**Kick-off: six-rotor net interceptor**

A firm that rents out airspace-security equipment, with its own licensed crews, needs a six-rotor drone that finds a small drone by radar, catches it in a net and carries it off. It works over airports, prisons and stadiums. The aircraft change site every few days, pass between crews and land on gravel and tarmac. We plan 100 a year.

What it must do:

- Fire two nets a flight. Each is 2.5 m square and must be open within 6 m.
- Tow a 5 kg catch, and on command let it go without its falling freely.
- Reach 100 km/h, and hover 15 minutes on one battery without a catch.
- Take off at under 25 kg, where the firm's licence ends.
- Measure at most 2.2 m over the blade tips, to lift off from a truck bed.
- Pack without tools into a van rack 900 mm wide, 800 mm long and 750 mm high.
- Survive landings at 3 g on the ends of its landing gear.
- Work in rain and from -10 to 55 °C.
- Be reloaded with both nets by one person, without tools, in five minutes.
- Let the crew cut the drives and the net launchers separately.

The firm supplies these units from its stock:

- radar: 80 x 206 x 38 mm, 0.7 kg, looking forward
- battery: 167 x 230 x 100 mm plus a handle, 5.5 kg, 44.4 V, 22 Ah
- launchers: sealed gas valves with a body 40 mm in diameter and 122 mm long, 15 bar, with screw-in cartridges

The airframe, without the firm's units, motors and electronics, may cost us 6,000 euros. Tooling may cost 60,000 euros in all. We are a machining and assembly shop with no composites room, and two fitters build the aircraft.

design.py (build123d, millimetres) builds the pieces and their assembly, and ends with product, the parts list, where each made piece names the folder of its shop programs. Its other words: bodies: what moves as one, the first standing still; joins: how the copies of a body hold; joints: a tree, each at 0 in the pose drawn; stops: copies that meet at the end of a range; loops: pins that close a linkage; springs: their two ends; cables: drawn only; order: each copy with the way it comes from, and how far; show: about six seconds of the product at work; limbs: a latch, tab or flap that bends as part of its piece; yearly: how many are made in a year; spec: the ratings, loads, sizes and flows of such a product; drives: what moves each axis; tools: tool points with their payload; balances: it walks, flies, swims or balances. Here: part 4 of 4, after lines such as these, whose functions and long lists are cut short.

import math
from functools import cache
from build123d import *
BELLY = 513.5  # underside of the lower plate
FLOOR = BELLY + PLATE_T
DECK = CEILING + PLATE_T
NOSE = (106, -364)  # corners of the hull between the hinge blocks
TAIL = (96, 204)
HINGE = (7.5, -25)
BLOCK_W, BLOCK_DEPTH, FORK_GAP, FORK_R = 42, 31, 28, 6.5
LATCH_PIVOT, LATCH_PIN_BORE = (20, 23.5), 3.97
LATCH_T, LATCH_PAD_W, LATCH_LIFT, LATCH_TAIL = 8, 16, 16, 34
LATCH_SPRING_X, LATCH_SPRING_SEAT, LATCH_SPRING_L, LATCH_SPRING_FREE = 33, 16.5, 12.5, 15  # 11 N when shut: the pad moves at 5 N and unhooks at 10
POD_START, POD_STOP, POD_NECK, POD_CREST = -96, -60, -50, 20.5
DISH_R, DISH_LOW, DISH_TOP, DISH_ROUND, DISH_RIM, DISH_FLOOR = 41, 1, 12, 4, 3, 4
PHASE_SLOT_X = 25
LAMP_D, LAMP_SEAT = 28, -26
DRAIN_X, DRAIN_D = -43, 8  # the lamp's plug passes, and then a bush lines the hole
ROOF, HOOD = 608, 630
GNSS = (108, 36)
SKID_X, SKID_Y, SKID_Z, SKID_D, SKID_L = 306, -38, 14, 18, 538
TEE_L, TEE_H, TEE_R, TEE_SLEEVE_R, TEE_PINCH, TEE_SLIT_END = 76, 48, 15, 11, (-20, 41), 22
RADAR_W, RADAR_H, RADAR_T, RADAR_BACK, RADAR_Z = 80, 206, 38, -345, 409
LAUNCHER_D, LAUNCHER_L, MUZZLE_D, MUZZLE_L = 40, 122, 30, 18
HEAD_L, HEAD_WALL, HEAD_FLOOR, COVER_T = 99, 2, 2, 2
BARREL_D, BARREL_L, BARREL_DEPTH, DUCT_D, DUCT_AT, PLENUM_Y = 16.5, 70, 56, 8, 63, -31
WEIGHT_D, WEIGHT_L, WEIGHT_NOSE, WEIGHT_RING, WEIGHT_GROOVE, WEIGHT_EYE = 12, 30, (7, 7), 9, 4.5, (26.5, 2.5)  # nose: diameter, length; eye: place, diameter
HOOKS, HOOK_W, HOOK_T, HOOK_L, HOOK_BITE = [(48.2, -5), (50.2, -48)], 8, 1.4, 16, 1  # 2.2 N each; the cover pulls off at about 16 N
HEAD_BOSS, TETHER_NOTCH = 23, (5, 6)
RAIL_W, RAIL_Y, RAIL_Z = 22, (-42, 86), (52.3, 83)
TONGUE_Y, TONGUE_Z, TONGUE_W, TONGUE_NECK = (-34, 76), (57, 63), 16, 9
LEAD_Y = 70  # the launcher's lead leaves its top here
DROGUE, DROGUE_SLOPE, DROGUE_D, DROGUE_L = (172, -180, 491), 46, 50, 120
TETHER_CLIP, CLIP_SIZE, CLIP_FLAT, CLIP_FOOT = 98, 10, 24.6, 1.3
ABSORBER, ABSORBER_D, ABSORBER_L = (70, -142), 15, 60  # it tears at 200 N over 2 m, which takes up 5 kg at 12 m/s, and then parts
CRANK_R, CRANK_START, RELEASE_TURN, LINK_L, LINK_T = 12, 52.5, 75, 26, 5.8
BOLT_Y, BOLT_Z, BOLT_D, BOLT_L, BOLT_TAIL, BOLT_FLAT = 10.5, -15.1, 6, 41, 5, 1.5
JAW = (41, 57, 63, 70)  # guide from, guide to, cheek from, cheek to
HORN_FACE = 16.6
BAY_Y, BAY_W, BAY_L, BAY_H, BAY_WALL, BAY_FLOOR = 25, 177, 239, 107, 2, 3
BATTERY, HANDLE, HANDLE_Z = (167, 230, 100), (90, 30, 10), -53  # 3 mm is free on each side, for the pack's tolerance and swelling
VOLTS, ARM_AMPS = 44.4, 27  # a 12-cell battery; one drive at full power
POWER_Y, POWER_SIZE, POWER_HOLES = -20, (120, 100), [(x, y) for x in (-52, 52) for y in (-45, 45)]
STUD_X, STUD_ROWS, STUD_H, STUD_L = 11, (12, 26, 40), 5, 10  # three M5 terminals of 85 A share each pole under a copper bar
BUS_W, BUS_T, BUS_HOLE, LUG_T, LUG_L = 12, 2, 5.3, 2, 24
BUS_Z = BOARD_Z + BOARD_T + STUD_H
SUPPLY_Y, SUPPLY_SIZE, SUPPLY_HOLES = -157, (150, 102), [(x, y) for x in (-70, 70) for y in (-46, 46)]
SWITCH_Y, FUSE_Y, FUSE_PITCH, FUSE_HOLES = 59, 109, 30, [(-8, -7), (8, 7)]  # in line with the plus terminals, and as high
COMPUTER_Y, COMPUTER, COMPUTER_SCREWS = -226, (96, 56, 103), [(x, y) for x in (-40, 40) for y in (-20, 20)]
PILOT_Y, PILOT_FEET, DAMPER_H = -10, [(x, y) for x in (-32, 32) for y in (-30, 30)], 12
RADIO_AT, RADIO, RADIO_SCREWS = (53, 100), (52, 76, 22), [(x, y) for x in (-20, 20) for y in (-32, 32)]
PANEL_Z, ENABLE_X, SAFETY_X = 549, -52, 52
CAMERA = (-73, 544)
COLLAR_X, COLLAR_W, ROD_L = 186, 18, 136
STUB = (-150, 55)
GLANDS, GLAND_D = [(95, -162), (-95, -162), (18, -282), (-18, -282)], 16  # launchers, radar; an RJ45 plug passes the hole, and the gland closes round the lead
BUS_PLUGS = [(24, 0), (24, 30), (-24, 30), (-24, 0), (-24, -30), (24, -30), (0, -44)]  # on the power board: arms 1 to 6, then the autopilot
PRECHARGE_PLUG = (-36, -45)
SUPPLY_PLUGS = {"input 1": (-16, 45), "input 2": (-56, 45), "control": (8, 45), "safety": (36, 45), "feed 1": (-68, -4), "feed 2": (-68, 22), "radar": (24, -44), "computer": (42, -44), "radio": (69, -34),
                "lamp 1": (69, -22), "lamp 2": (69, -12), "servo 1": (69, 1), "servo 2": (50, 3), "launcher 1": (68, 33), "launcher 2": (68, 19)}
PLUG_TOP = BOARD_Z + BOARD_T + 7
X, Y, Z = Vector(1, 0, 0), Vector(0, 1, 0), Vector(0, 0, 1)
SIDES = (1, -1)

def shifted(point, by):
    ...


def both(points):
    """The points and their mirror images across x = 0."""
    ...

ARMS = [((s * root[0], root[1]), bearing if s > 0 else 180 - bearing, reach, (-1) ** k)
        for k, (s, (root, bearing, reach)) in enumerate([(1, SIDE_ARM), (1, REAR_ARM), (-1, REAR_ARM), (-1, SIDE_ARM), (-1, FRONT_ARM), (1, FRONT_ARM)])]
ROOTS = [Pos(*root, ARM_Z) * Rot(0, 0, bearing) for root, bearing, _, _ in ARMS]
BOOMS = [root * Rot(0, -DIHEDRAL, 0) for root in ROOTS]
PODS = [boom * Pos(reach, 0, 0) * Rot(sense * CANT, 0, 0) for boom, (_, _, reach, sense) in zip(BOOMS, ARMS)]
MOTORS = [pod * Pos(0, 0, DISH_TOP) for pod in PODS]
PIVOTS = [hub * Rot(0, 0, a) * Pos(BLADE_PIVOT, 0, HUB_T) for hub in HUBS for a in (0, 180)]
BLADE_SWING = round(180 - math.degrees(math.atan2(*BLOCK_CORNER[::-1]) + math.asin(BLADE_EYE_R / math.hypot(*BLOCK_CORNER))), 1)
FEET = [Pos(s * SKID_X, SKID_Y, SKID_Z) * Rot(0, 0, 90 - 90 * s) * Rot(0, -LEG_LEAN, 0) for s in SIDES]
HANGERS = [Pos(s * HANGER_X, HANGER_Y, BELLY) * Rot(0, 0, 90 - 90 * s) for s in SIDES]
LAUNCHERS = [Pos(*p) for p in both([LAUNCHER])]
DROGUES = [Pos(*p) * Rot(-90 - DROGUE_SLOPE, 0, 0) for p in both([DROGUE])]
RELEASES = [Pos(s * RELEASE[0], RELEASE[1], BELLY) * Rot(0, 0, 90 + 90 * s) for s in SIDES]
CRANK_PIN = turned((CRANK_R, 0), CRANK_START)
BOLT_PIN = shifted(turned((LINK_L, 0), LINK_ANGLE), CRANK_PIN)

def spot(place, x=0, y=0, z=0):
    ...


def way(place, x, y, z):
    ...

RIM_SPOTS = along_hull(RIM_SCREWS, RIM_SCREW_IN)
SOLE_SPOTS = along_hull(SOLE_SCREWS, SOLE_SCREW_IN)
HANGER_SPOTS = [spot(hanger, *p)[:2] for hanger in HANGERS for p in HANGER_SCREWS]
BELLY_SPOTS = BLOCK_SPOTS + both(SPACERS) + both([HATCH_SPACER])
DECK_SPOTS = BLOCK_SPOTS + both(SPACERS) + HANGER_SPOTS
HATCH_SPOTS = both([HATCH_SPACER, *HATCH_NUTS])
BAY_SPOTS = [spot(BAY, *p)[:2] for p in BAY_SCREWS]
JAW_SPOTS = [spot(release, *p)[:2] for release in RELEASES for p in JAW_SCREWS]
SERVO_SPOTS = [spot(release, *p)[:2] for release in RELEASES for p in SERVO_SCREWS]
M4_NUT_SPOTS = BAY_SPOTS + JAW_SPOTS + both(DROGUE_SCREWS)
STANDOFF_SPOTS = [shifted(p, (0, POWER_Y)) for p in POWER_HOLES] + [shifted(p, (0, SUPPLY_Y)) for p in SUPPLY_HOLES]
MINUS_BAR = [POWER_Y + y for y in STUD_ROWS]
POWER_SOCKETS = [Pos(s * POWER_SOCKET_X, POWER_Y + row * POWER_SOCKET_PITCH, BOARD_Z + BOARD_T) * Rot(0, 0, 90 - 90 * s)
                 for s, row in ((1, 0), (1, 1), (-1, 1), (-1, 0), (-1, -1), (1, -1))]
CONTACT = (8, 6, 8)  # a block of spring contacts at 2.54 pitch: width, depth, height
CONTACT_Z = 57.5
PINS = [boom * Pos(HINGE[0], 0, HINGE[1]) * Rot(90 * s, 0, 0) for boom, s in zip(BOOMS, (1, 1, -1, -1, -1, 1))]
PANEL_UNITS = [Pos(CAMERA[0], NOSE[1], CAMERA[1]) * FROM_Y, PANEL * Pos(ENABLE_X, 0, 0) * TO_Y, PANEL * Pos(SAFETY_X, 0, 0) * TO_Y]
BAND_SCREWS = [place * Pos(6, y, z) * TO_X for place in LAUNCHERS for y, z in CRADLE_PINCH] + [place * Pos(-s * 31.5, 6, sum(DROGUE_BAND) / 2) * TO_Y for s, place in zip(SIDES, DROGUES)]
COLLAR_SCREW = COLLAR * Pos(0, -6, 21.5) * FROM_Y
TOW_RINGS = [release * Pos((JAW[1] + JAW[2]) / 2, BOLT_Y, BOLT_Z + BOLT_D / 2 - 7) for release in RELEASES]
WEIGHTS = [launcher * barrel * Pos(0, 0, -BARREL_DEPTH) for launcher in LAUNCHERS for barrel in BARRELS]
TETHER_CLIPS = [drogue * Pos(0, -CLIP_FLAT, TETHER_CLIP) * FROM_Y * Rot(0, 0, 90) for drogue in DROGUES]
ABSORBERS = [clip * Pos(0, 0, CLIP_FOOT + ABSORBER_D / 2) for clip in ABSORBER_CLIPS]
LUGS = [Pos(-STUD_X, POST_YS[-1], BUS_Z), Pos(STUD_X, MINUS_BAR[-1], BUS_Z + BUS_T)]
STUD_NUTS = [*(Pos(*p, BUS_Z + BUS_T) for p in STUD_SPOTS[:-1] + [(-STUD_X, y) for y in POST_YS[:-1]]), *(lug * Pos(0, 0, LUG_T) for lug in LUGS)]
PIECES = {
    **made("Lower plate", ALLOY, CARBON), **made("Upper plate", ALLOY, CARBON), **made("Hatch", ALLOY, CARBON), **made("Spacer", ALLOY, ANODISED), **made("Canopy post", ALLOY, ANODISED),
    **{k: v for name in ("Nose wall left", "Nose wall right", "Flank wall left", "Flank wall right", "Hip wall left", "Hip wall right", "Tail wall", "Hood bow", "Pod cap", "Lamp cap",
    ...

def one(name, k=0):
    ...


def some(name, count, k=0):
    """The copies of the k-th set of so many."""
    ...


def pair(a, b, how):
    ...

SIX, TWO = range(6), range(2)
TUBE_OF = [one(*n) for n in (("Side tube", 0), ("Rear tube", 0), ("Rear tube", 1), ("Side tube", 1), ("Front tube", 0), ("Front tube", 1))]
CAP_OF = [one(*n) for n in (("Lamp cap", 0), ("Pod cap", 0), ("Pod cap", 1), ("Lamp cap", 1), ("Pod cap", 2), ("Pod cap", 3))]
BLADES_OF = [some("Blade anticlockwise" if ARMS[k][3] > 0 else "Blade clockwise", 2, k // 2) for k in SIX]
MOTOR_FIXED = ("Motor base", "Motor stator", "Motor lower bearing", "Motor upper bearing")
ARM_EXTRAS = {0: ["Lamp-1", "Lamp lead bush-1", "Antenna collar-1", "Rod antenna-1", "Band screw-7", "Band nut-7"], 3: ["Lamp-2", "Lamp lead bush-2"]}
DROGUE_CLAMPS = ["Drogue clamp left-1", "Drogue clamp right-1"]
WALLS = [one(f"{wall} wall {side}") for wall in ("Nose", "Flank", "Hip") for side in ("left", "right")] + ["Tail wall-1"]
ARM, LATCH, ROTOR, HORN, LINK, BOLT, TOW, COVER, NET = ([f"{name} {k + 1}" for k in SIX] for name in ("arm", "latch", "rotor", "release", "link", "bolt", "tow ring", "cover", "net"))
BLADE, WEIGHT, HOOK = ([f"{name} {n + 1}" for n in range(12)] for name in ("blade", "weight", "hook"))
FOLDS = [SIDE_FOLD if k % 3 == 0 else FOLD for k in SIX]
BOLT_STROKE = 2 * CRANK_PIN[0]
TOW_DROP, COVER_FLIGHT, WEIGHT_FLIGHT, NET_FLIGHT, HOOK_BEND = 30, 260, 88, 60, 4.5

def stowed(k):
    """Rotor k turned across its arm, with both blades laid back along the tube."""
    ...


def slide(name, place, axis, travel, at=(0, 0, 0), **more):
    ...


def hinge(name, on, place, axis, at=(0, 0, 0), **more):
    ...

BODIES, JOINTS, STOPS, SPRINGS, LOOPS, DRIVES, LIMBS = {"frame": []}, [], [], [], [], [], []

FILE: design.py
for k in SIX:
    block, socket, latch = one("Hinge block", k), one("Arm socket", k), one("Latch", k)
    BODIES[ARM[k]] = [socket, TUBE_OF[k], CAP_OF[k], *ARM_EXTRAS.get(k, []), *(one(n, k) for n in ("Latch pin", "Latch spring", "Latch label", "Motor pod", "Pod key screw", "Socket liner", "Pod liner", "Speed controller", *MOTOR_FIXED)),
                      *(c for n, count in (("Hinge bush", 2), ("Socket pinch screw", 2), ("Socket key screw", 2), ("Pod pinch screw", 2), ("Cap screw", 3), ("Motor screw", 4), ("Controller screw", 2)) for c in some(n, count, k))]
    BODIES[LATCH[k]] = [latch]
    BODIES[ROTOR[k]] = [*(one(n, k) for n in ("Motor bell", "Motor clip", "Hub", "Hub plate")), *some("Hub screw", 4, k), *some("Blade washer", 4, k), *(c for n in ("Blade friction ring", "Blade screw") for c in some(n, 2, k))]
    JOINTS += [hinge(ARM[k], "frame", BOOMS[k], Y, (HINGE[0], 0, HINGE[1]), range=[0, FOLDS[k]], after={LATCH[k]: LATCH_LIFT, **stowed(k)}, holds_by=[latch, one("Catch screw", k)]),
               hinge(LATCH[k], ARM[k], BOOMS[k], Y, (LATCH_PIVOT[0], 0, LATCH_PIVOT[1]), range=[0, LATCH_LIFT]),
               hinge(ROTOR[k], ARM[k], MOTORS[k], Z)]
    STOPS += [{"joint": ARM[k], "at": 0, "between": [socket, block]}, {"joint": ARM[k], "at": FOLDS[k], "between": [CAP_OF[k], one("Tee", k // 3)] if k % 3 == 0 else [socket, block]},
              *({"joint": LATCH[k], "at": end, "between": [latch, socket]} for end in (0, LATCH_LIFT))]
    SPRINGS.append({"copy": one("Latch spring", k), "from": [ARM[k], spot(BOOMS[k], LATCH_SPRING_X, 0, LATCH_SPRING_SEAT)],
                    "to": [LATCH[k], spot(BOOMS[k], LATCH_SPRING_X, 0, LATCH_SPRING_SEAT + LATCH_SPRING_L)]})
    DRIVES.append({"joint": ROTOR[k], "by": [one("Motor stator", k), one("Motor bell", k)], "rated": 1.3, "peak": 2, "speed": 36000})  # 0.056 N m an ampere; 6000 rpm and 77 N of thrust for seconds
    for n, blade in enumerate(BLADES_OF[k], 2 * k):
        BODIES[BLADE[n]] = [blade, one("Blade bush", n)]
        JOINTS.append(hinge(BLADE[n], ROTOR[k], PIVOTS[n], Z, range=[-BLADE_SWING, BLADE_SWING], holds_by=[one("Blade washer", 2 * n), blade]))
        STOPS += [{"joint": BLADE[n], "at": s * BLADE_SWING, "between": [blade, one("Hub", k)]} for s in SIDES]
for k in TWO:
    release, (crank_screw, bolt_screw) = RELEASES[k], some("Link screw", 2, k)
    BODIES |= {HORN[k]: [one("Servo horn", k), crank_screw], LINK[k]: [one("Release link", k)], BOLT[k]: [one("Release bolt", k), bolt_screw], TOW[k]: [one("Tow ring", k)]}
    JOINTS += [hinge(HORN[k], "frame", release, Z, range=[0, RELEASE_TURN]), hinge(LINK[k], HORN[k], release, Z, (*CRANK_PIN, -HORN_FACE)),
               slide(BOLT[k], release, -X, BOLT_STROKE, (JAW[0], BOLT_Y, BOLT_Z)),
               slide(TOW[k], TOW_RINGS[k], -Z, TOW_DROP, comes_out=True, after={HORN[k]: RELEASE_TURN, BOLT[k]: BOLT_STROKE},
                     holds_by=[one("Tow ring", k), one("Release bolt", k)])]
    LOOPS.append({"between": [LINK[k], BOLT[k]], "at": spot(release, *BOLT_PIN, -HORN_FACE), "axis": [0, 0, 1]})
    DRIVES.append({"joint": HORN[k], "by": [one("Servo", k), one("Servo horn", k)], "rated": 0.7, "peak": 2, "speed": 375})

    mount, head, cover, hooks = LAUNCHERS[k], one("Net head", k), one("Net cover", k), HOOK[4 * k:4 * k + 4]
    BODIES |= {COVER[k]: [cover], NET[k]: [one("Net", k)]}
    LIMBS += [{"name": name, "of": cover, "box": [[x - 2, 0.1 - HEAD_L, z - HOOK_W / 2 - 1], [x + 2, HOOK_L + 6 - HEAD_L, z + HOOK_W / 2 + 1]], "at": spot(mount, x, -HEAD_L, z),
               "axis": [0, 0, math.copysign(1, x)], "range": [0, HOOK_BEND]} for name, (x, z) in zip(hooks, both(HOOKS))]
    JOINTS += [slide(COVER[k], mount, -Y, COVER_FLIGHT, (0, -HEAD_L, 0), comes_out=True, after=dict.fromkeys(hooks, HOOK_BEND), holds_by=[cover, head]),
               slide(NET[k], mount, -Y, NET_FLIGHT, (0, -HEAD_L, 0), comes_out=True, after={COVER[k]: COVER_FLIGHT}, holds_by=[one("Net", k), cover])]
    for n in range(4 * k, 4 * k + 4):
        BODIES[WEIGHT[n]] = [one("Throw weight", n), one("Weight ring", n)]
        JOINTS.append(slide(WEIGHT[n], WEIGHTS[n], Z, WEIGHT_FLIGHT, comes_out=True, after={COVER[k]: COVER_FLIGHT}, holds_by=[one("Weight ring", n), head]))
        STOPS.append({"joint": WEIGHT[n], "at": 0, "between": [one("Throw weight", n), head]})

JOINS = [
    *(pair(c, "Lower plate-1", "press") for c in some("Belly nut", len(M4_NUT_SPOTS)) + some("Servo nut", len(SERVO_SPOTS)) + some("Standoff", len(STANDOFF_SPOTS))),
    *(pair(c, "Upper plate-1", "press") for c in some("Deck nut", 6)), *(pair(c, "Hatch-1", "press") for c in some("Hatch nut", 4)),
    pair("Canopy gasket-1", "Upper plate-1", "glue"), pair("Spine strip-1", "Canopy-1", "glue"), pair("Hood bow-1", "Canopy-1", "glue"), pair("Bay roof-1", "Battery bay-1", "glue"),
    pair("Antenna collar-1", TUBE_OF[0], "clamp"), pair("Rod antenna-1", "Antenna collar-1", "glue"),
    pair("Battery plug-1", "Battery socket-1", "press"), pair("Safety plug-1", "Safety socket-1", "press"),  # these and the power plugs are held by their sprung contacts and pull out by hand
    *(pair(c, one("Arm socket", k), "press") for k in SIX for c in (*some("Hinge bush", 2, k), one("Latch pin", k))),
    *(pair(TUBE_OF[k], one(end, k), "clamp") for k in SIX for end in ("Arm socket", "Motor pod")),
    *(pair(one("Latch label", k), TUBE_OF[k], "glue") for k in SIX),
    *(pair(one(a, k), one(b, k), how) for k in SIX for a, b, how in (("Block liner", "Hinge block", "glue"), ("Socket liner", "Arm socket", "glue"), ("Pod liner", "Motor pod", "glue"), ("Power plug", "Power socket", "press"))),
    *(pair(c, one("Hinge block", k), "press") for k in SIX for c in some("Block dowel", 2, k)),
    *(pair(blade, c, "overmould") for k in SIX for c, blade in zip(some("Blade bush", 2, k), BLADES_OF[k])),
    *(pair(c, one("Hinge pin", k), "snap") for k in SIX for c in some("Hinge clip", 2, k)),
    *(pair(c, "Power board-1", "solder") for c in some("Power socket", 6) + some("Board terminal", 6)),
    *(pair(c, one("Skid", k), "press") for k in TWO for c in some("Skid cap", 2, k)),
    *(pair(one("Lamp lead bush", k), one("Motor pod", 3 * k), "press") for k in TWO),
    *(pair(one("Door insert", k), "Battery bay-1", "press") for k in TWO), *(pair(one("Head insert", k), one("Net head", k), "press") for k in TWO),  # knurled and melted in
    *(pair(one("Drogue cap", k), one("Drogue tube", k), "snap") for k in TWO),  # ramped, so that the drogue pushes it off
    *(j for k in TWO for j in (pair(one("Satellite antenna", k), "Canopy-1", "glue"), pair(one("Drogue tube", k), DROGUE_CLAMPS[k], "clamp"), pair(one("Door pad", k), "Battery door-1", "glue"))),
    *(pair(one(a, k), one(b, k), how) for k in TWO for a, b, how in (
        ("Lamp", "Lamp cap", "glue"), ("Leg", "Leg socket", "clamp"), ("Leg", "Tee", "clamp"), ("Cradle", "Payload rail", "snap"), ("Launcher", "Cradle", "clamp"),
        ("Contact pins", "Payload rail", "glue"), ("Contact pads", "Cradle", "glue"), ("Cartridge hood", "Cradle", "glue"), ("Skid", "Tee", "glue"), ("Tether clip", "Drogue tube", "glue"), ("Tether absorber", "Absorber clip", "clamp"))),
    *(pair(c, "Lower plate-1", "glue") for c in some("Absorber clip", 2) + some("Battery strip", 2)),
    *(pair(c, one("Cradle", k), "glue") for k in TWO for c in some("Cradle guard", 2, k)),
]


# ---------------------------------------------------------------- order of assembly

WORLD = Location()


def put(names, along, travel=30, place=WORLD):
    """A step: the copies come from that way, in the axes of place."""
    return {"put": [names] if isinstance(names, str) else names, "from": way(place, *along), "travel": travel}


def group(name, steps, along, travel, place=WORLD):
    return [{"group": name, "steps": steps}, put("@" + name, along, travel, place)]


def first(*names):
    return {"put": list(names)}


def band(n, place):
    return [put(one("Band screw", n), Z, 30, place), put(one("Band nut", n), -Z, 15, place)]


def block_steps(k):
    return group(f"block {k + 1}", [first(one("Hinge block", k)), put(some("Block dowel", 2, k), -Z, 15), put(one("Block liner", k), -X, 40, ROOTS[k])], Z, 30)


def plug_step(k):
    """Down through the deck's opening, out under the deck, and home."""
    return {"put": [one("Power plug", k)], "path": [way(POWER_SOCKETS[k], *move) for move in ((8.5, 0, 0), (0, 0, 24), (-10, 0, 0), (0, 0, 40))]}


def arm_steps(k):
    """The loom is drawn through pod, tube and fold with its plugs on, and plugged in through the deck."""
    boom, pod = BOOMS[k], PODS[k]
    lamp = [first(CAP_OF[k]), put(one("Lamp", k // 3), -Z, 20, pod)]
    cap = [*group(f"lamp cap {k + 1}", lamp, -Z, 30, pod), put(one("Lamp lead bush", k // 3), -Z, 10, pod)] if k % 3 == 0 else [put(CAP_OF[k], -Z, 30, pod)]
    collar = [put("Antenna collar-1", X, 300, boom), *band(6, COLLAR_SCREW), put("Rod antenna-1", -Z, 20, boom)] if k == 0 else []
    built = [first(one("Arm socket", k)), *(put(c, s * Y, 15, boom) for s, c in zip(SIDES, some("Hinge bush", 2, k))), put(one("Socket liner", k), X, 70, boom), put(TUBE_OF[k], X, 70, boom),
             *(put(c, s * Y, 15, boom) for s, c in zip(SIDES, some("Socket key screw", 2, k))), put(some("Socket pinch screw", 2, k), -Y, 30, boom), *collar,
             *group(f"pod {k + 1}", [first(one("Motor pod", k)), put(one("Pod liner", k), -X, 65, pod)], X, 50, pod), put(one("Pod key screw", k), Z, 15, pod), put(some("Pod pinch screw", 2, k), -Y, 30, pod),
             put([one(n, k) for n in (*MOTOR_FIXED, "Motor bell", "Motor clip")], Z, 30, pod), put(some("Motor screw", 4, k), -Z, 30, pod),
             put(one("Speed controller", k), -Z, 30, pod), put(some("Controller screw", 2, k), -Z, 20, pod), *cap, put(some("Cap screw", 3, k), -Z, 20, pod),
             put(one("Latch label", k), Z, 15, boom)]
    return [put(one("Catch screw", k), X, 15, boom), *group(ARM[k], built, X, 40, boom), put(one("Hinge pin", k), -Z, 50, PINS[k]), put(some("Hinge clip", 2, k), X, 15, boom),
            put(one("Latch spring", k), Z, 20, boom), put(one("Latch", k), Z, 25, boom), put(one("Latch pin", k), Y, 20, boom), plug_step(k)]


def propeller_steps(k):
    """The two blades are paired by weight and moment, and the propeller is balanced before it flies."""
    pod, washers = PODS[k], some("Blade washer", 4, k)
    blades = [s for bush, blade in zip(some("Blade bush", 2, k), BLADES_OF[k]) for s in group(blade.lower(), [first(bush), put(blade, Z, 15, pod)], Z, 20, pod)]
    below, above = (one("Hub", k), some("Hub screw", 4, k), some("Blade friction ring", 2, k), washers[::2]), (washers[1::2], one("Hub plate", k), some("Blade screw", 2, k))
    return [*(put(names, Z, 20, pod) for names in below), *blades, *(put(names, Z, 20, pod) for names in above)]


def leg_steps(k):
    foot = FEET[k]
    skid = [first(one("Tee", k)), put(one("Skid", k), Y, SKID_L / 2 + TEE_L), put(some("Skid screw", 2, k), Z, 20, foot), *(put(c, s * Y, 35, foot) for s, c in zip(SIDES, some("Skid cap", 2, k))),
            put(one("Leg", k), Z, 50, foot), put(one("Leg key screw", 2 * k + 1), -Y, 15, foot), put(one("Leg pinch screw", 2 * k + 1), -Y, 30, foot)]
    return [*group(f"leg {k + 1}", skid, -Z, 60, foot), put(one("Leg key screw", 2 * k), X, 15, foot), put(one("Leg pinch screw", 2 * k), -Y, 30, foot)]


def release_steps(k):
    jaw = [first(one("Release jaw", k)), put(one("Tow ring", k), -Z, 30), put(one("Release bolt", k), -X, 45, RELEASES[k])]
    return [put([one("Servo", k), one("Servo horn", k)], -Z, 40), put(some("Servo screw", 4, k), -Z), *group(f"jaw {k + 1}", jaw, -Z, 30),
            put([one("Fitting screw", len(BAY_SPOTS) + 4 * k + j) for j in range(4)], -Z), put(one("Release link", k), -Z), put(some("Link screw", 2, k), -Z)]


def hanger_steps(k):
    out = SIDES[k] * X
    return group(f"hanger {k + 1}", [first(one("Payload rail", k)), {"put": [one("Contact pins", k)], "path": [(0, -7, 0), (0, 0, -20)]}, put(one("Hanger", k), -out), put(some("Rail screw", 2, k), out, 45), put(some("Rail nut", 2, k), -out, 15),
                                     put(one("Hanger strip", k), -out, 45), *(put(screw, s * Y, 12, HANGERS[k]) for s, screw in zip(SIDES, some("Wing screw", 2, k)))], -Z, 30)


def drogue_steps(k):
    axis = DROGUES[k]
    clamp = [first(one("Drogue tube", k)), put(DROGUE_CLAMPS[k], Z, 110, axis), *band(4 + k, BAND_SCREWS[4 + k]), put(one("Tether clip", k), -Y, 10, axis),
             put(one("Drogue", k), Z, 130, axis), put(one("Drogue cap", k), Z, 15, axis)]
    return [*group(f"drogue {k + 1}", clamp, -Z, 30), put([one("Fitting screw", len(BAY_SPOTS + JAW_SPOTS) + 2 * k + j) for j in TWO], -Z)]


def weight_steps(n):
    ring = {"put": [one("Weight ring", n)], "from": way(WEIGHTS[n], 0, 0, -1), "travel": 10}
    return group(WEIGHT[n], [first(one("Throw weight", n)), ring], Z, BARREL_DEPTH + 10, WEIGHTS[n])


def launcher_steps(k):
    cradle = [first(one("Cradle", k)), *(put(c, s * X, 25) for s, c in zip(SIDES, some("Cradle guard", 2, k))), put(one("Cartridge hood", k), Y, 10),
              put([one("Launcher", k), one("Launcher cartridge", k)], -Y, 230), put(one("Contact pads", k), Y, 10), put(one("Nozzle ring", k), -Y, 10),
              *(s for n in (2 * k, 2 * k + 1) for s in band(n, BAND_SCREWS[n]))]
    head = [first(one("Net head", k)), put(one("Head insert", k), X, 15), *(s for n in range(4 * k, 4 * k + 4) for s in weight_steps(n)), put(one("Net", k), -Y, 60), put(one("Net cover", k), -Y, 25)]
    return [*group(f"launcher {k + 1}", cradle, -Y, 130), *group(f"net head {k + 1}", head, -Y, 40), put(one("Head screw", k), X, 20), put(one("Tether absorber", k), -Z, 20)]


PANEL_PIECES = ("Camera-1", "Enable switch-1", "Safety socket-1")
DECK_SCREWS = some("Deck screw", len(DECK_SPOTS))
RIB_SCREWS = len(HANGER_SPOTS)
ORDER = [
    first("Lower plate-1"), put(some("Belly nut", len(M4_NUT_SPOTS)) + some("Servo nut", len(SERVO_SPOTS)), Z, 15), put(some("Standoff", len(STANDOFF_SPOTS)), -Z, 15),
    put(some("Gland", 4), -Z), put(some("Gland nut", 4), Z), put(some("Absorber clip", 2) + some("Battery strip", 2), -Z),
    *(s for k in SIX for s in block_steps(k)), put(some("Spacer", 6) + some("Frame box", 3), Z), put(some("Belly screw", len(BELLY_SPOTS)), -Z),
    put(["Main fuse-1", "Drive switch-1"], Z), put(some("Module screw", 4), -Z), put("Computer-1", -Z), put(some("Computer screw", 4), Z), put("Stub antenna-1", -Z), put("Antenna nut-1", Z),
    *group("power board", [first("Power board-1"), put(some("Power socket", 6) + some("Board terminal", 6), Z)], Z, 30), put("Supply board-1", Z), put(some("Board screw", 8), Z),
    put(["Plus bar-1", "Minus bar-1", "Link bar-1"], Z), put(some("Cable lug", 2), Z), put(some("Stud nut", len(STUD_NUTS)), Z),
    put(WALLS, Z, 60), put(some("Sole screw", len(SOLE_SPOTS)), -Z),
    *(s for k, unit in enumerate(PANEL_UNITS) for s in (put(PANEL_PIECES[k], Z, 30, unit), put(one("Panel nut", k), -Z, 26, unit))), put("Battery socket-1", Y), put(some("Panel screw", 2), Y),
    *group("deck", [first("Upper plate-1"), put(some("Deck nut", 6) + some("Hanger rib", 2), -Z), put([*some("Canopy post", 4), *DECK_SCREWS[-RIB_SCREWS:], "Radio-1", "Canopy gasket-1"], Z),
                    put(some("Post screw", 4) + some("Radio screw", 4), -Z)], Z, 60),
    put(DECK_SCREWS[:-RIB_SCREWS] + some("Rim screw", len(RIM_SPOTS)), Z), put(some("Leg socket", 2) + some("Radar bar", 2), -Z), put(some("Leg socket screw", 8) + some("Radar bar screw", 4), Z, 70),
    *(s for k in TWO for s in release_steps(k) + hanger_steps(k)), put(some("Hanger screw", RIB_SCREWS), -Z, 22),
    *(s for k, side in enumerate((-Y, Y)) for s in (put(one("Cross bar", k), -Z, 120), put(some("Bar screw", 2, k), side, 15), put(some("Bar nut", 2, k), -side, 10))),
    *group("radar", [first("Radar bracket-1"), put(["Radar-1", "Upper radome-1", "Lower radome-1"], -Y), put(some("Radar screw", 4), Y)], -Z, 30), *(put(some("Bracket screw", 2, k), SIDES[k] * X, 12) for k in TWO),
    *group("battery bay", [first("Battery bay-1"), put(some("Door insert", 2), Y), put("Bay roof-1", Z)], -Z, 30), put(some("Fitting screw", len(BAY_SPOTS)), -Z),
    *(s for k in SIX for s in arm_steps(k)), *(s for k in TWO for s in drogue_steps(k) + leg_steps(k)),
    *group("hatch", [first("Hatch-1"), put(some("Hatch nut", 4), -Z), put(some("Damper", 4), Z), put("Autopilot-1", Z), put(some("Autopilot nut", 4), Z)], Z, 30), put(some("Hatch screw", len(HATCH_SPOTS)), Z),
    *group("canopy", [first("Canopy-1"), put([*some("Satellite antenna", 2), "Spine strip-1", "Hood bow-1"], Z), put(some("Bow screw", 2), -Z), put(["Antenna pad left-1", "Antenna pad right-1"], Z),
                      put(some("Pad screw", 8), Z), put(some("Pad nut", 8), -Z, 12)], Z, 60),
    put(some("Ring screw", 2) + some("Canopy thumb screw", 2), Z),
    put("Battery-1", Y, BAY_L + 10), *group("door", [first("Battery door-1"), put(some("Door pad", 2), -Y)], Y, 40), put(some("Door screw", 2), Y),
    *(s for k in SIX for s in propeller_steps(k)), *(s for k in TWO for s in launcher_steps(k)), put(["Battery plug-1", "Safety plug-1"], Y),
]


def run(turns):
    return {ROTOR[k]: ARMS[k][3] * 360 * turns + stowed(k)[ROTOR[k]] for k in SIX}


SHOW = [
    {"move": {**{name: angle for k in SIX for name, angle in stowed(k).items()}, **{LATCH[k]: LATCH_LIFT for k in SIX}}, "seconds": 0.6},
    {"move": {ARM[k]: FOLDS[k] for k in SIX}, "seconds": 0.9},
    {"move": {ARM[k]: 0 for k in SIX}, "seconds": 0.9},
    {"move": {**dict.fromkeys(BLADE, 0), **dict.fromkeys(LATCH, 0)}, "seconds": 0.4},
    {"move": {**run(2.5), **dict.fromkeys(HOOK[:4], HOOK_BEND)}, "seconds": 1.25, "steady": True},
    {"move": {**run(3), COVER[0]: COVER_FLIGHT / 2}, "seconds": 0.25, "steady": True},
    {"move": {**run(4), COVER[0]: COVER_FLIGHT, NET[0]: NET_FLIGHT, **dict.fromkeys(WEIGHT[:4], WEIGHT_FLIGHT)}, "seconds": 0.5, "steady": True},
    {"move": {**run(5.5), **{HORN[k]: RELEASE_TURN for k in TWO}}, "seconds": 0.75, "steady": True},
    {"move": {**run(6.5), **{TOW[k]: TOW_DROP for k in TWO}}, "seconds": 0.5, "steady": True},
]


# ---------------------------------------------------------------- cables

RED, DARK, GREY, BLUE, TETHER = "red rubber", "black rubber", "grey plastic", "blue plastic", "#9c2b24 fabric"


def cable(d, finish, *stations):
    """Stations are points on the frame, or (body, point, way); where no way is given it runs smoothly through."""
    stations = [s if isinstance(s[0], str) else ("frame", s, None) for s in stations]
    points = [Vector(s[1]) for s in stations]
    legs = [(b - a).normalized() for a, b in zip(points, points[1:])]
    ways = [Vector(s[2] or before + after).normalized() for s, before, after in zip(stations, [legs[0], *legs], [*legs, legs[-1]])]
    return {"d": d, "finish": finish, "through": [[s[0], tuple(p), tuple(w)] for s, p, w in zip(stations, points, ways)]}


def via(point, along, body="frame", place=WORLD):
    return (body, spot(place, *point), way(place, *along))


def supply_plug(name, along=Z):
    return via((*shifted(SUPPLY_PLUGS[name], (0, SUPPLY_Y)), PLUG_TOP), along)


def bus_plug(k, along=Z):
    return via((*shifted(BUS_PLUGS[k], (0, POWER_Y)), PLUG_TOP), along)


def computer_plug(x):
    return via((x, COMPUTER_Y, BELLY), -Z)


def minus_stud(k):
    return via((STUD_X + 6, MINUS_BAR[k], BUS_Z + BUS_T + 3), (0.3, 0, 1))


def tap(k):
    return via((-STUD_X - 13, FUSE_Y + 10 * (k - 1), BUS_Z - 6), -X)


def lug_end(k):
    return via((0, LUG_L, 4.5), -Y, place=LUGS[k])


def across_board(name, side):
    """The start of a lead from the supply board; those for the far side cross over the board."""
    x, y = shifted(SUPPLY_PLUGS[name], (0, SUPPLY_Y))
    return [supply_plug(name), *[via((x - 24, y, 556), -X)] * (side < 0)]


def flipped(points, side):
    return [(side * x, y, z) for x, y, z in points]


# Each loom lies in a bow between its plug and the hinge block, with 45 or more of slack for the fold. Its braided sleeve is not drawn
SIDE_LOOM = [(100, -14, 532), (118, 28, 546), (144, 34, 549), (160, 4, 549)]
REAR_LOOM = [(92, 26, 530), (112, 56, 530), (146, 72, 532), (148, 104, 538), (122, 116, 546)]
FRONT_LOOM = [(104, -58, 529), (142, -76, 529), (156, -106, 532), (124, -124, 540), (120, -152, 547)]


def loom(k, across, up, start=0):
    """One lane of arm k's loom, from the frame through the hinge into the tube."""
    side = 1 if ARMS[k][0][0] > 0 else -1
    points = [Vector(p) for p in flipped((SIDE_LOOM, REAR_LOOM, REAR_LOOM, SIDE_LOOM, FRONT_LOOM, FRONT_LOOM)[k], side)]
    ends = [POWER_SOCKETS[k].position + Vector(30 * side, 0, 0), *points, Vector(spot(ROOTS[k], -BLOCK_DEPTH))]
    lane = [tuple(p + Z.cross(b - a).normalized() * across + Z * up) for a, p, b in zip(ends, points, ends[2:])]
    return [*lane[start:], via((-26, across, up - 3), X, place=ROOTS[k]), via((24, across, up), X, ARM[k], BOOMS[k])]


def into_pod(k, across, up, end=-25):
    return [via((x, across, DISH_LOW + up), X, ARM[k], PODS[k]) for x in (POD_STOP - 4, end)]


def arm_cables(k):
    socket, pod = POWER_SOCKETS[k], PODS[k]
    pair = [cable(4, finish, via((29.5, 1.6 * across, 4.2), X, place=socket), *loom(k, across, 0), *into_pod(k, across, 0)) for across, finish in ((2.2, RED), (-2.2, DARK))]
    bus = cable(2.4, GREY, bus_plug(k), spot(socket, -7, 0, 26), spot(socket, 30, 0, 16), *loom(k, 0, 3.4), *into_pod(k, 0, 3.4))
    phases = [cable(3.4, DARK, via((15, y, 2), X, ARM[k], pod), via((PHASE_SLOT_X, y, DISH_TOP), Z, ARM[k], pod), via((PHASE_SLOT_X, y, DISH_TOP + 8), Z, ARM[k], pod)) for y in (-3.6, 0, 3.6)]
    return [*pair, bus, *phases]


def corner_cord(n):
    """From a weight's eye through the barrel's notch; the net's corner goes with the weight"""
    stations = (((0, WEIGHT_NOSE[0] / 2, WEIGHT_EYE[0]), (0, 0.2, 1)), ((0, 3, BARREL_DEPTH - 13), Z), ((0, 8, BARREL_DEPTH - 7), Y), ((0, 22, BARREL_DEPTH - 14), (0, 1, -0.6)))
    return cable(1.2, GREY, *(via(point, along, WEIGHT[n], WEIGHTS[n]) for point, along in stations))

def side_cables(k):
    s, arm, mount, number = SIDES[k], 3 * k, LAUNCHERS[k], k + 1
    pod, (gx, gy) = PODS[arm], GLANDS[k]
    lamp = [via((POD_STOP - 4, 0, DISH_LOW - 3.4), X, ARM[arm], pod), via((DRAIN_X - 7, 0, DISH_LOW - 3), X, ARM[arm], pod), via((DRAIN_X, 0, -5.6), (0.5, 0, -0.8), ARM[arm], pod),
            via((-LAMP_D / 2 - 4, 0, -13), X, ARM[arm], pod), via((-2, 0, LAMP_SEAT + 8), (1, 0, -1), ARM[arm], pod)]
    ring_eye, absorber, drogue, notch = (TOW[k], spot(TOW_RINGS[k], 0, 0, -8.5), (-s, 0, 1)), ABSORBERS[k], DROGUES[k], TETHER_NOTCH[1] / 2 - HEAD_L
    return [
        cable(2, DARK, *across_board(f"lamp {number}", s), *flipped([(72, -146, 556), (84, -70, 556), (100, -20, 544)], s), *loom(arm, 0, -3.4, 1), *lamp),
        cable(2.5, DARK, *across_board(f"servo {number}", s), (s * 76, -112, 558), via((-18, 0, 26.7), -Z, place=RELEASES[k])),
        cable(4, DARK, *across_board(f"launcher {number}", s), (s * 80, -150, 552), via((gx, gy, FLOOR + 6), -Z), via((gx, gy, BELLY - 24), -Z), (s * 106, -160, 456), via((0, RAIL_Y[1] + 2, CONTACT_Z), -Y, place=mount),
              via((0, TONGUE_Y[1] + CONTACT[1], CONTACT_Z), -Y, place=mount)),
        cable(2, DARK, spot(mount, 0, LEAD_Y + 0.8, CONTACT_Z - 1), spot(mount, 0, LEAD_Y, LAUNCHER_D / 2)),
        # A loop on the deck lets the canopy rise 280 and be laid aside
        cable(2.5, DARK, via((s * GNSS[0], GNSS[1], ROOF), -Z), *flipped([(122, 24, 586), (150, -14, 578), (138, -66, 576), (100, -84, 577), (66, -58, 578), (68, -12, 582)], s), via((s * 25, 6, 592), -s * X)),
        cable(2.5, RED, supply_plug(f"feed {number}"), (-52 - 6 * k, -124 + 8 * k, 570), via((-6 - 6 * k, PILOT_Y - 36, 590), Y)),
        # The tether runs from the net through the absorber to the tow ring; the clips only dress it, and let go at the shot.
        # The drogue's bridle is tied to the absorber's net end, and its slack lies in the tube. So the drogue stays in while the catch is towed
        # and the absorber tears, and is drawn out when the ring is let go or the absorber parts
        cable(2.5, TETHER, *(via(point, along, NET[k], mount) for point, along in (((0, notch, -88), -Z), ((0, notch, -96), -Z), ((0, notch + 9, -104), Y))),
              *flipped([(122, -320, 279), (143, -240, 299), (161, -160, 336), (169, -100, 372)], s), via((-s * 6, -20, DROGUE_L + 12), -Y, place=drogue), via((0, -33, DROGUE_L - 2), -Z, place=drogue),
              *(via((x, 0, CLIP_FOOT + 1.5), -X, place=TETHER_CLIPS[k]) for x in (4, -4)), *flipped([(156, -104, 462), (126, -120, 486)], s), via((s * ABSORBER_L / 2, 0, 0), -s * X, place=absorber)),
        cable(2.5, TETHER, via((-s * ABSORBER_L / 2, 0, 0), -s * X, place=absorber), *flipped([(27, -132, 495), (27, -110, 476)], s), ring_eye),
        cable(2.5, TETHER, *(via((0, 0, DROGUE_L + z), Z, place=drogue) for z in (0, 6)), *flipped([(156, -74, 400), (132, -68, 446), (122, -104, 474)], s),
              via((s * ABSORBER_L / 2, 0, 0), -s * X, place=absorber)),
    ]


BATTERY_END, PLUG_END, SOCKET_BACK = BAY_Y + BAY_WALL + BATTERY[1], TAIL[1] + 22.5, TAIL[1] - 14
SWITCH_SIDE, (radio_x, radio_y) = -STUD_X - 16, RADIO_AT

# Rails
#   battery 44.4 V, 60 A hovering, 160 A at full power, 200 A for seconds: battery, plug, 6 AWG, 175 A fuse, link bar, drive switch, plus bar,
#     three 85 A terminals, power board; back by three more, the minus bar and 6 AWG
#   44.4 V, 27 A an arm at full power (5650 rpm, 68 N), 33 A for seconds: its own 40 A fuse, XT60 plug, 12 AWG pair, speed controller in the pod, three phase leads to the motor
#   precharge, 2.3 A at most: third tap of the fuse, the enable switch's second pole, a 22 ohm PTC on the power board; the autopilot closes the drive switch a second later
#   44.4 V, 4.5 A: the fuse's first tap feeds the supply board ahead of the drive switch, and each stage there has its own fuse:
#     24 V 2.5 A: radar.  12 V 5 A: computer (and the camera by its lead), radio, fused lamps.  6 V 4 A: both release servos
#     12 V 5 A: the payload contacts alone, behind the safety plug.  5 V 0.8 A: autopilot (and the satellite antennas by their leads)
#   44.4 V, 0.1 A: the second tap, by its own lead, plug and fuse, gives the autopilot its other 5 V
# Signals
#   CAN from the autopilot through the power board to each speed controller; the motors have no encoder and brake electrically
#   servo pulses and the payload outputs from the autopilot through the supply board; Ethernet from the computer to radar and radio
#   stop: the enable switch at the tail and the autopilot's remote stop lie in series on the drive switch, which cuts all six drives
CABLES = [
    *(cable(7, finish, via((x, BATTERY_END, BELLY - 15), Y), via((x, BATTERY_END + 12, BELLY - 15), Y), via((x, BATTERY_END + 38, BELLY + 10), Z), via((x, BATTERY_END + 12, PANEL_Z), -Y), via((x, PLUG_END, PANEL_Z), -Y))
      for x, finish in ((-9, RED), (9, DARK))),
    cable(7, RED, via((-9, SOCKET_BACK, PANEL_Z), -Y), lug_end(0)),
    cable(7, DARK, via((9, SOCKET_BACK, PANEL_Z), -Y), (13, 110, 540), lug_end(1)),
    *(cable(2.5, RED, tap(k), (-42 - 4 * k, 84, 540), via((-40 - 4 * k, 0, 556), -Y), via((x, -84, 554), -Y), supply_plug(f"input {k + 1}", -Z)) for k, x in enumerate((-20, -54))),
    *(cable(2.5, DARK, minus_stud(k), via((16 - 4 * k, -26, 557), -Y), via((x, -84, 557), -Y), supply_plug(f"input {k + 1}", -Z)) for k, x in enumerate((-12, -46))),
    cable(2.5, RED, tap(2), (-48, 140, 540), via((ENABLE_X + 3, TAIL[1] - 22, PANEL_Z), Y)),
    cable(2.5, RED, via((ENABLE_X - 3, TAIL[1] - 22, PANEL_Z), -Y), via((-56, 60, 556), -Y), via((-48, -40, 556), -Y), via((*shifted(PRECHARGE_PLUG, (0, POWER_Y)), PLUG_TOP), -Z)),
    cable(3, GREY, via((ENABLE_X, TAIL[1] - 22, PANEL_Z - 3), -Y), (-56, 100, 532), via((SWITCH_SIDE, SWITCH_Y + 8, BUS_Z - 6), X)),
    cable(2.5, GREY, via((-15, PILOT_Y + 36, 592), Y), (-24, 52, 586), via((-32, 66, DECK), -Z), (-44, 56, 538), via((SWITCH_SIDE, SWITCH_Y - 8, BUS_Z - 6), X)),
    cable(3, GREY, via((SAFETY_X, TAIL[1] - 18, PANEL_Z), -Y), via((40, 60, 556), -Y), via((36, -80, 556), -Y), supply_plug("safety", -Z)),
    cable(2.5, GREY, via((8, PILOT_Y - 36, 590), -Y), via((8, -100, DECK), -Z), (4, -82, 548), bus_plug(6, -Z)),
    cable(3.5, GREY, via((16, PILOT_Y - 36, 595), -Y), via((12, -112, DECK), -Z), supply_plug("control", -Z)),
    cable(2.5, GREY, via((0, PILOT_Y - 36, 595), -Y), (8, -190, 586), computer_plug(18)),
    cable(3, RED, supply_plug("radio"), via((62, -160, 574), Y), (54, -60, 586), (50, 20, 582), via((radio_x + 8, radio_y - RADIO[1] / 2, 577), Y)),
    cable(4, BLUE, via((radio_x - 10, radio_y - RADIO[1] / 2, 577), -Y), (45, 20, 578), (45, -60, 580), (20, -190, 582), computer_plug(5)),
    cable(3, RED, supply_plug("computer"), (36, -214, 550), computer_plug(28)),
    *(cable(4, finish, via((x / 2, RADAR_BACK, BELLY - 62), Y), via((x, y, BELLY - 24), Z), via((x, y, FLOOR + 8), Z), (x, -258, 552), *end)
      for (x, y), finish, end in zip(GLANDS[2:], (RED, BLUE), ([(22, -222, 558), supply_plug("radar", -Z)], [computer_plug(-12)]))),
    cable(3, DARK, via((CAMERA[0], NOSE[1] + 24, CAMERA[1]), Y), (-40, -256, 546), computer_plug(-27)),
    cable(2.5, DARK, via((*STUB, BELLY + 9), Z), (-134, 62, 562), (-96, 84, 578), via((radio_x - RADIO[0] / 2, radio_y, 577), X)),
    cable(1.8, DARK, via((radio_x + RADIO[0] / 2, radio_y, 577), X), (104, 84, 576), (130, 48, 558), *loom(0, 3.3, 3.4, 3), via((COLLAR_X - 22, 0, 4), X, ARM[0], BOOMS[0]),
          via((COLLAR_X, 0, -12), -Z, ARM[0], BOOMS[0]), via((COLLAR_X, 0, -17), -Z, ARM[0], BOOMS[0])),
    *(c for k in SIX for c in arm_cables(k)), *(c for k in TWO for c in side_cables(k)), *(corner_cord(n) for n in range(len(WEIGHTS))),
]

product = {
    "name": "Six-rotor net interceptor", "yearly": 100, "pieces": PIECES, "bodies": BODIES, "joins": JOINS, "joints": JOINTS, "stops": STOPS, "loops": LOOPS, "springs": SPRINGS, "limbs": LIMBS,
    "drives": DRIVES, "balances": True, "tools": [{"on": one("Release jaw", k), "at": spot(TOW_RINGS[k]), "payload_kg": 5} for k in TWO],
    "cables": CABLES, "order": ORDER, "show": SHOW,
    "spec": {"grams": 18000, "volts": VOLTS, "watts": 2400,
             "loads": [{"on": one("Motor pod", k), "newtons": 77, "way": way(PODS[k], 0, 0, 1), "at": spot(MOTORS[k])} for k in (0, 1, 5)]  # top thrust
             + [{"on": "Launcher-1", "newtons": 670, "way": [0, 1, 0], "at": spot(LAUNCHERS[0])}]  # recoil
             + [{"on": "Skid cap-1", "newtons": 265, "way": [0, 0, 1], "at": spot(FEET[0], 0, SKID_L / 2, 0)}]  # a landing at 3 g on the ends of both skids
             + [{"on": "Release bolt-1", "newtons": 500, "way": [0, 0, -1], "at": spot(TOW_RINGS[0])}]},  # two and a half times the pull at which the absorber tears
}
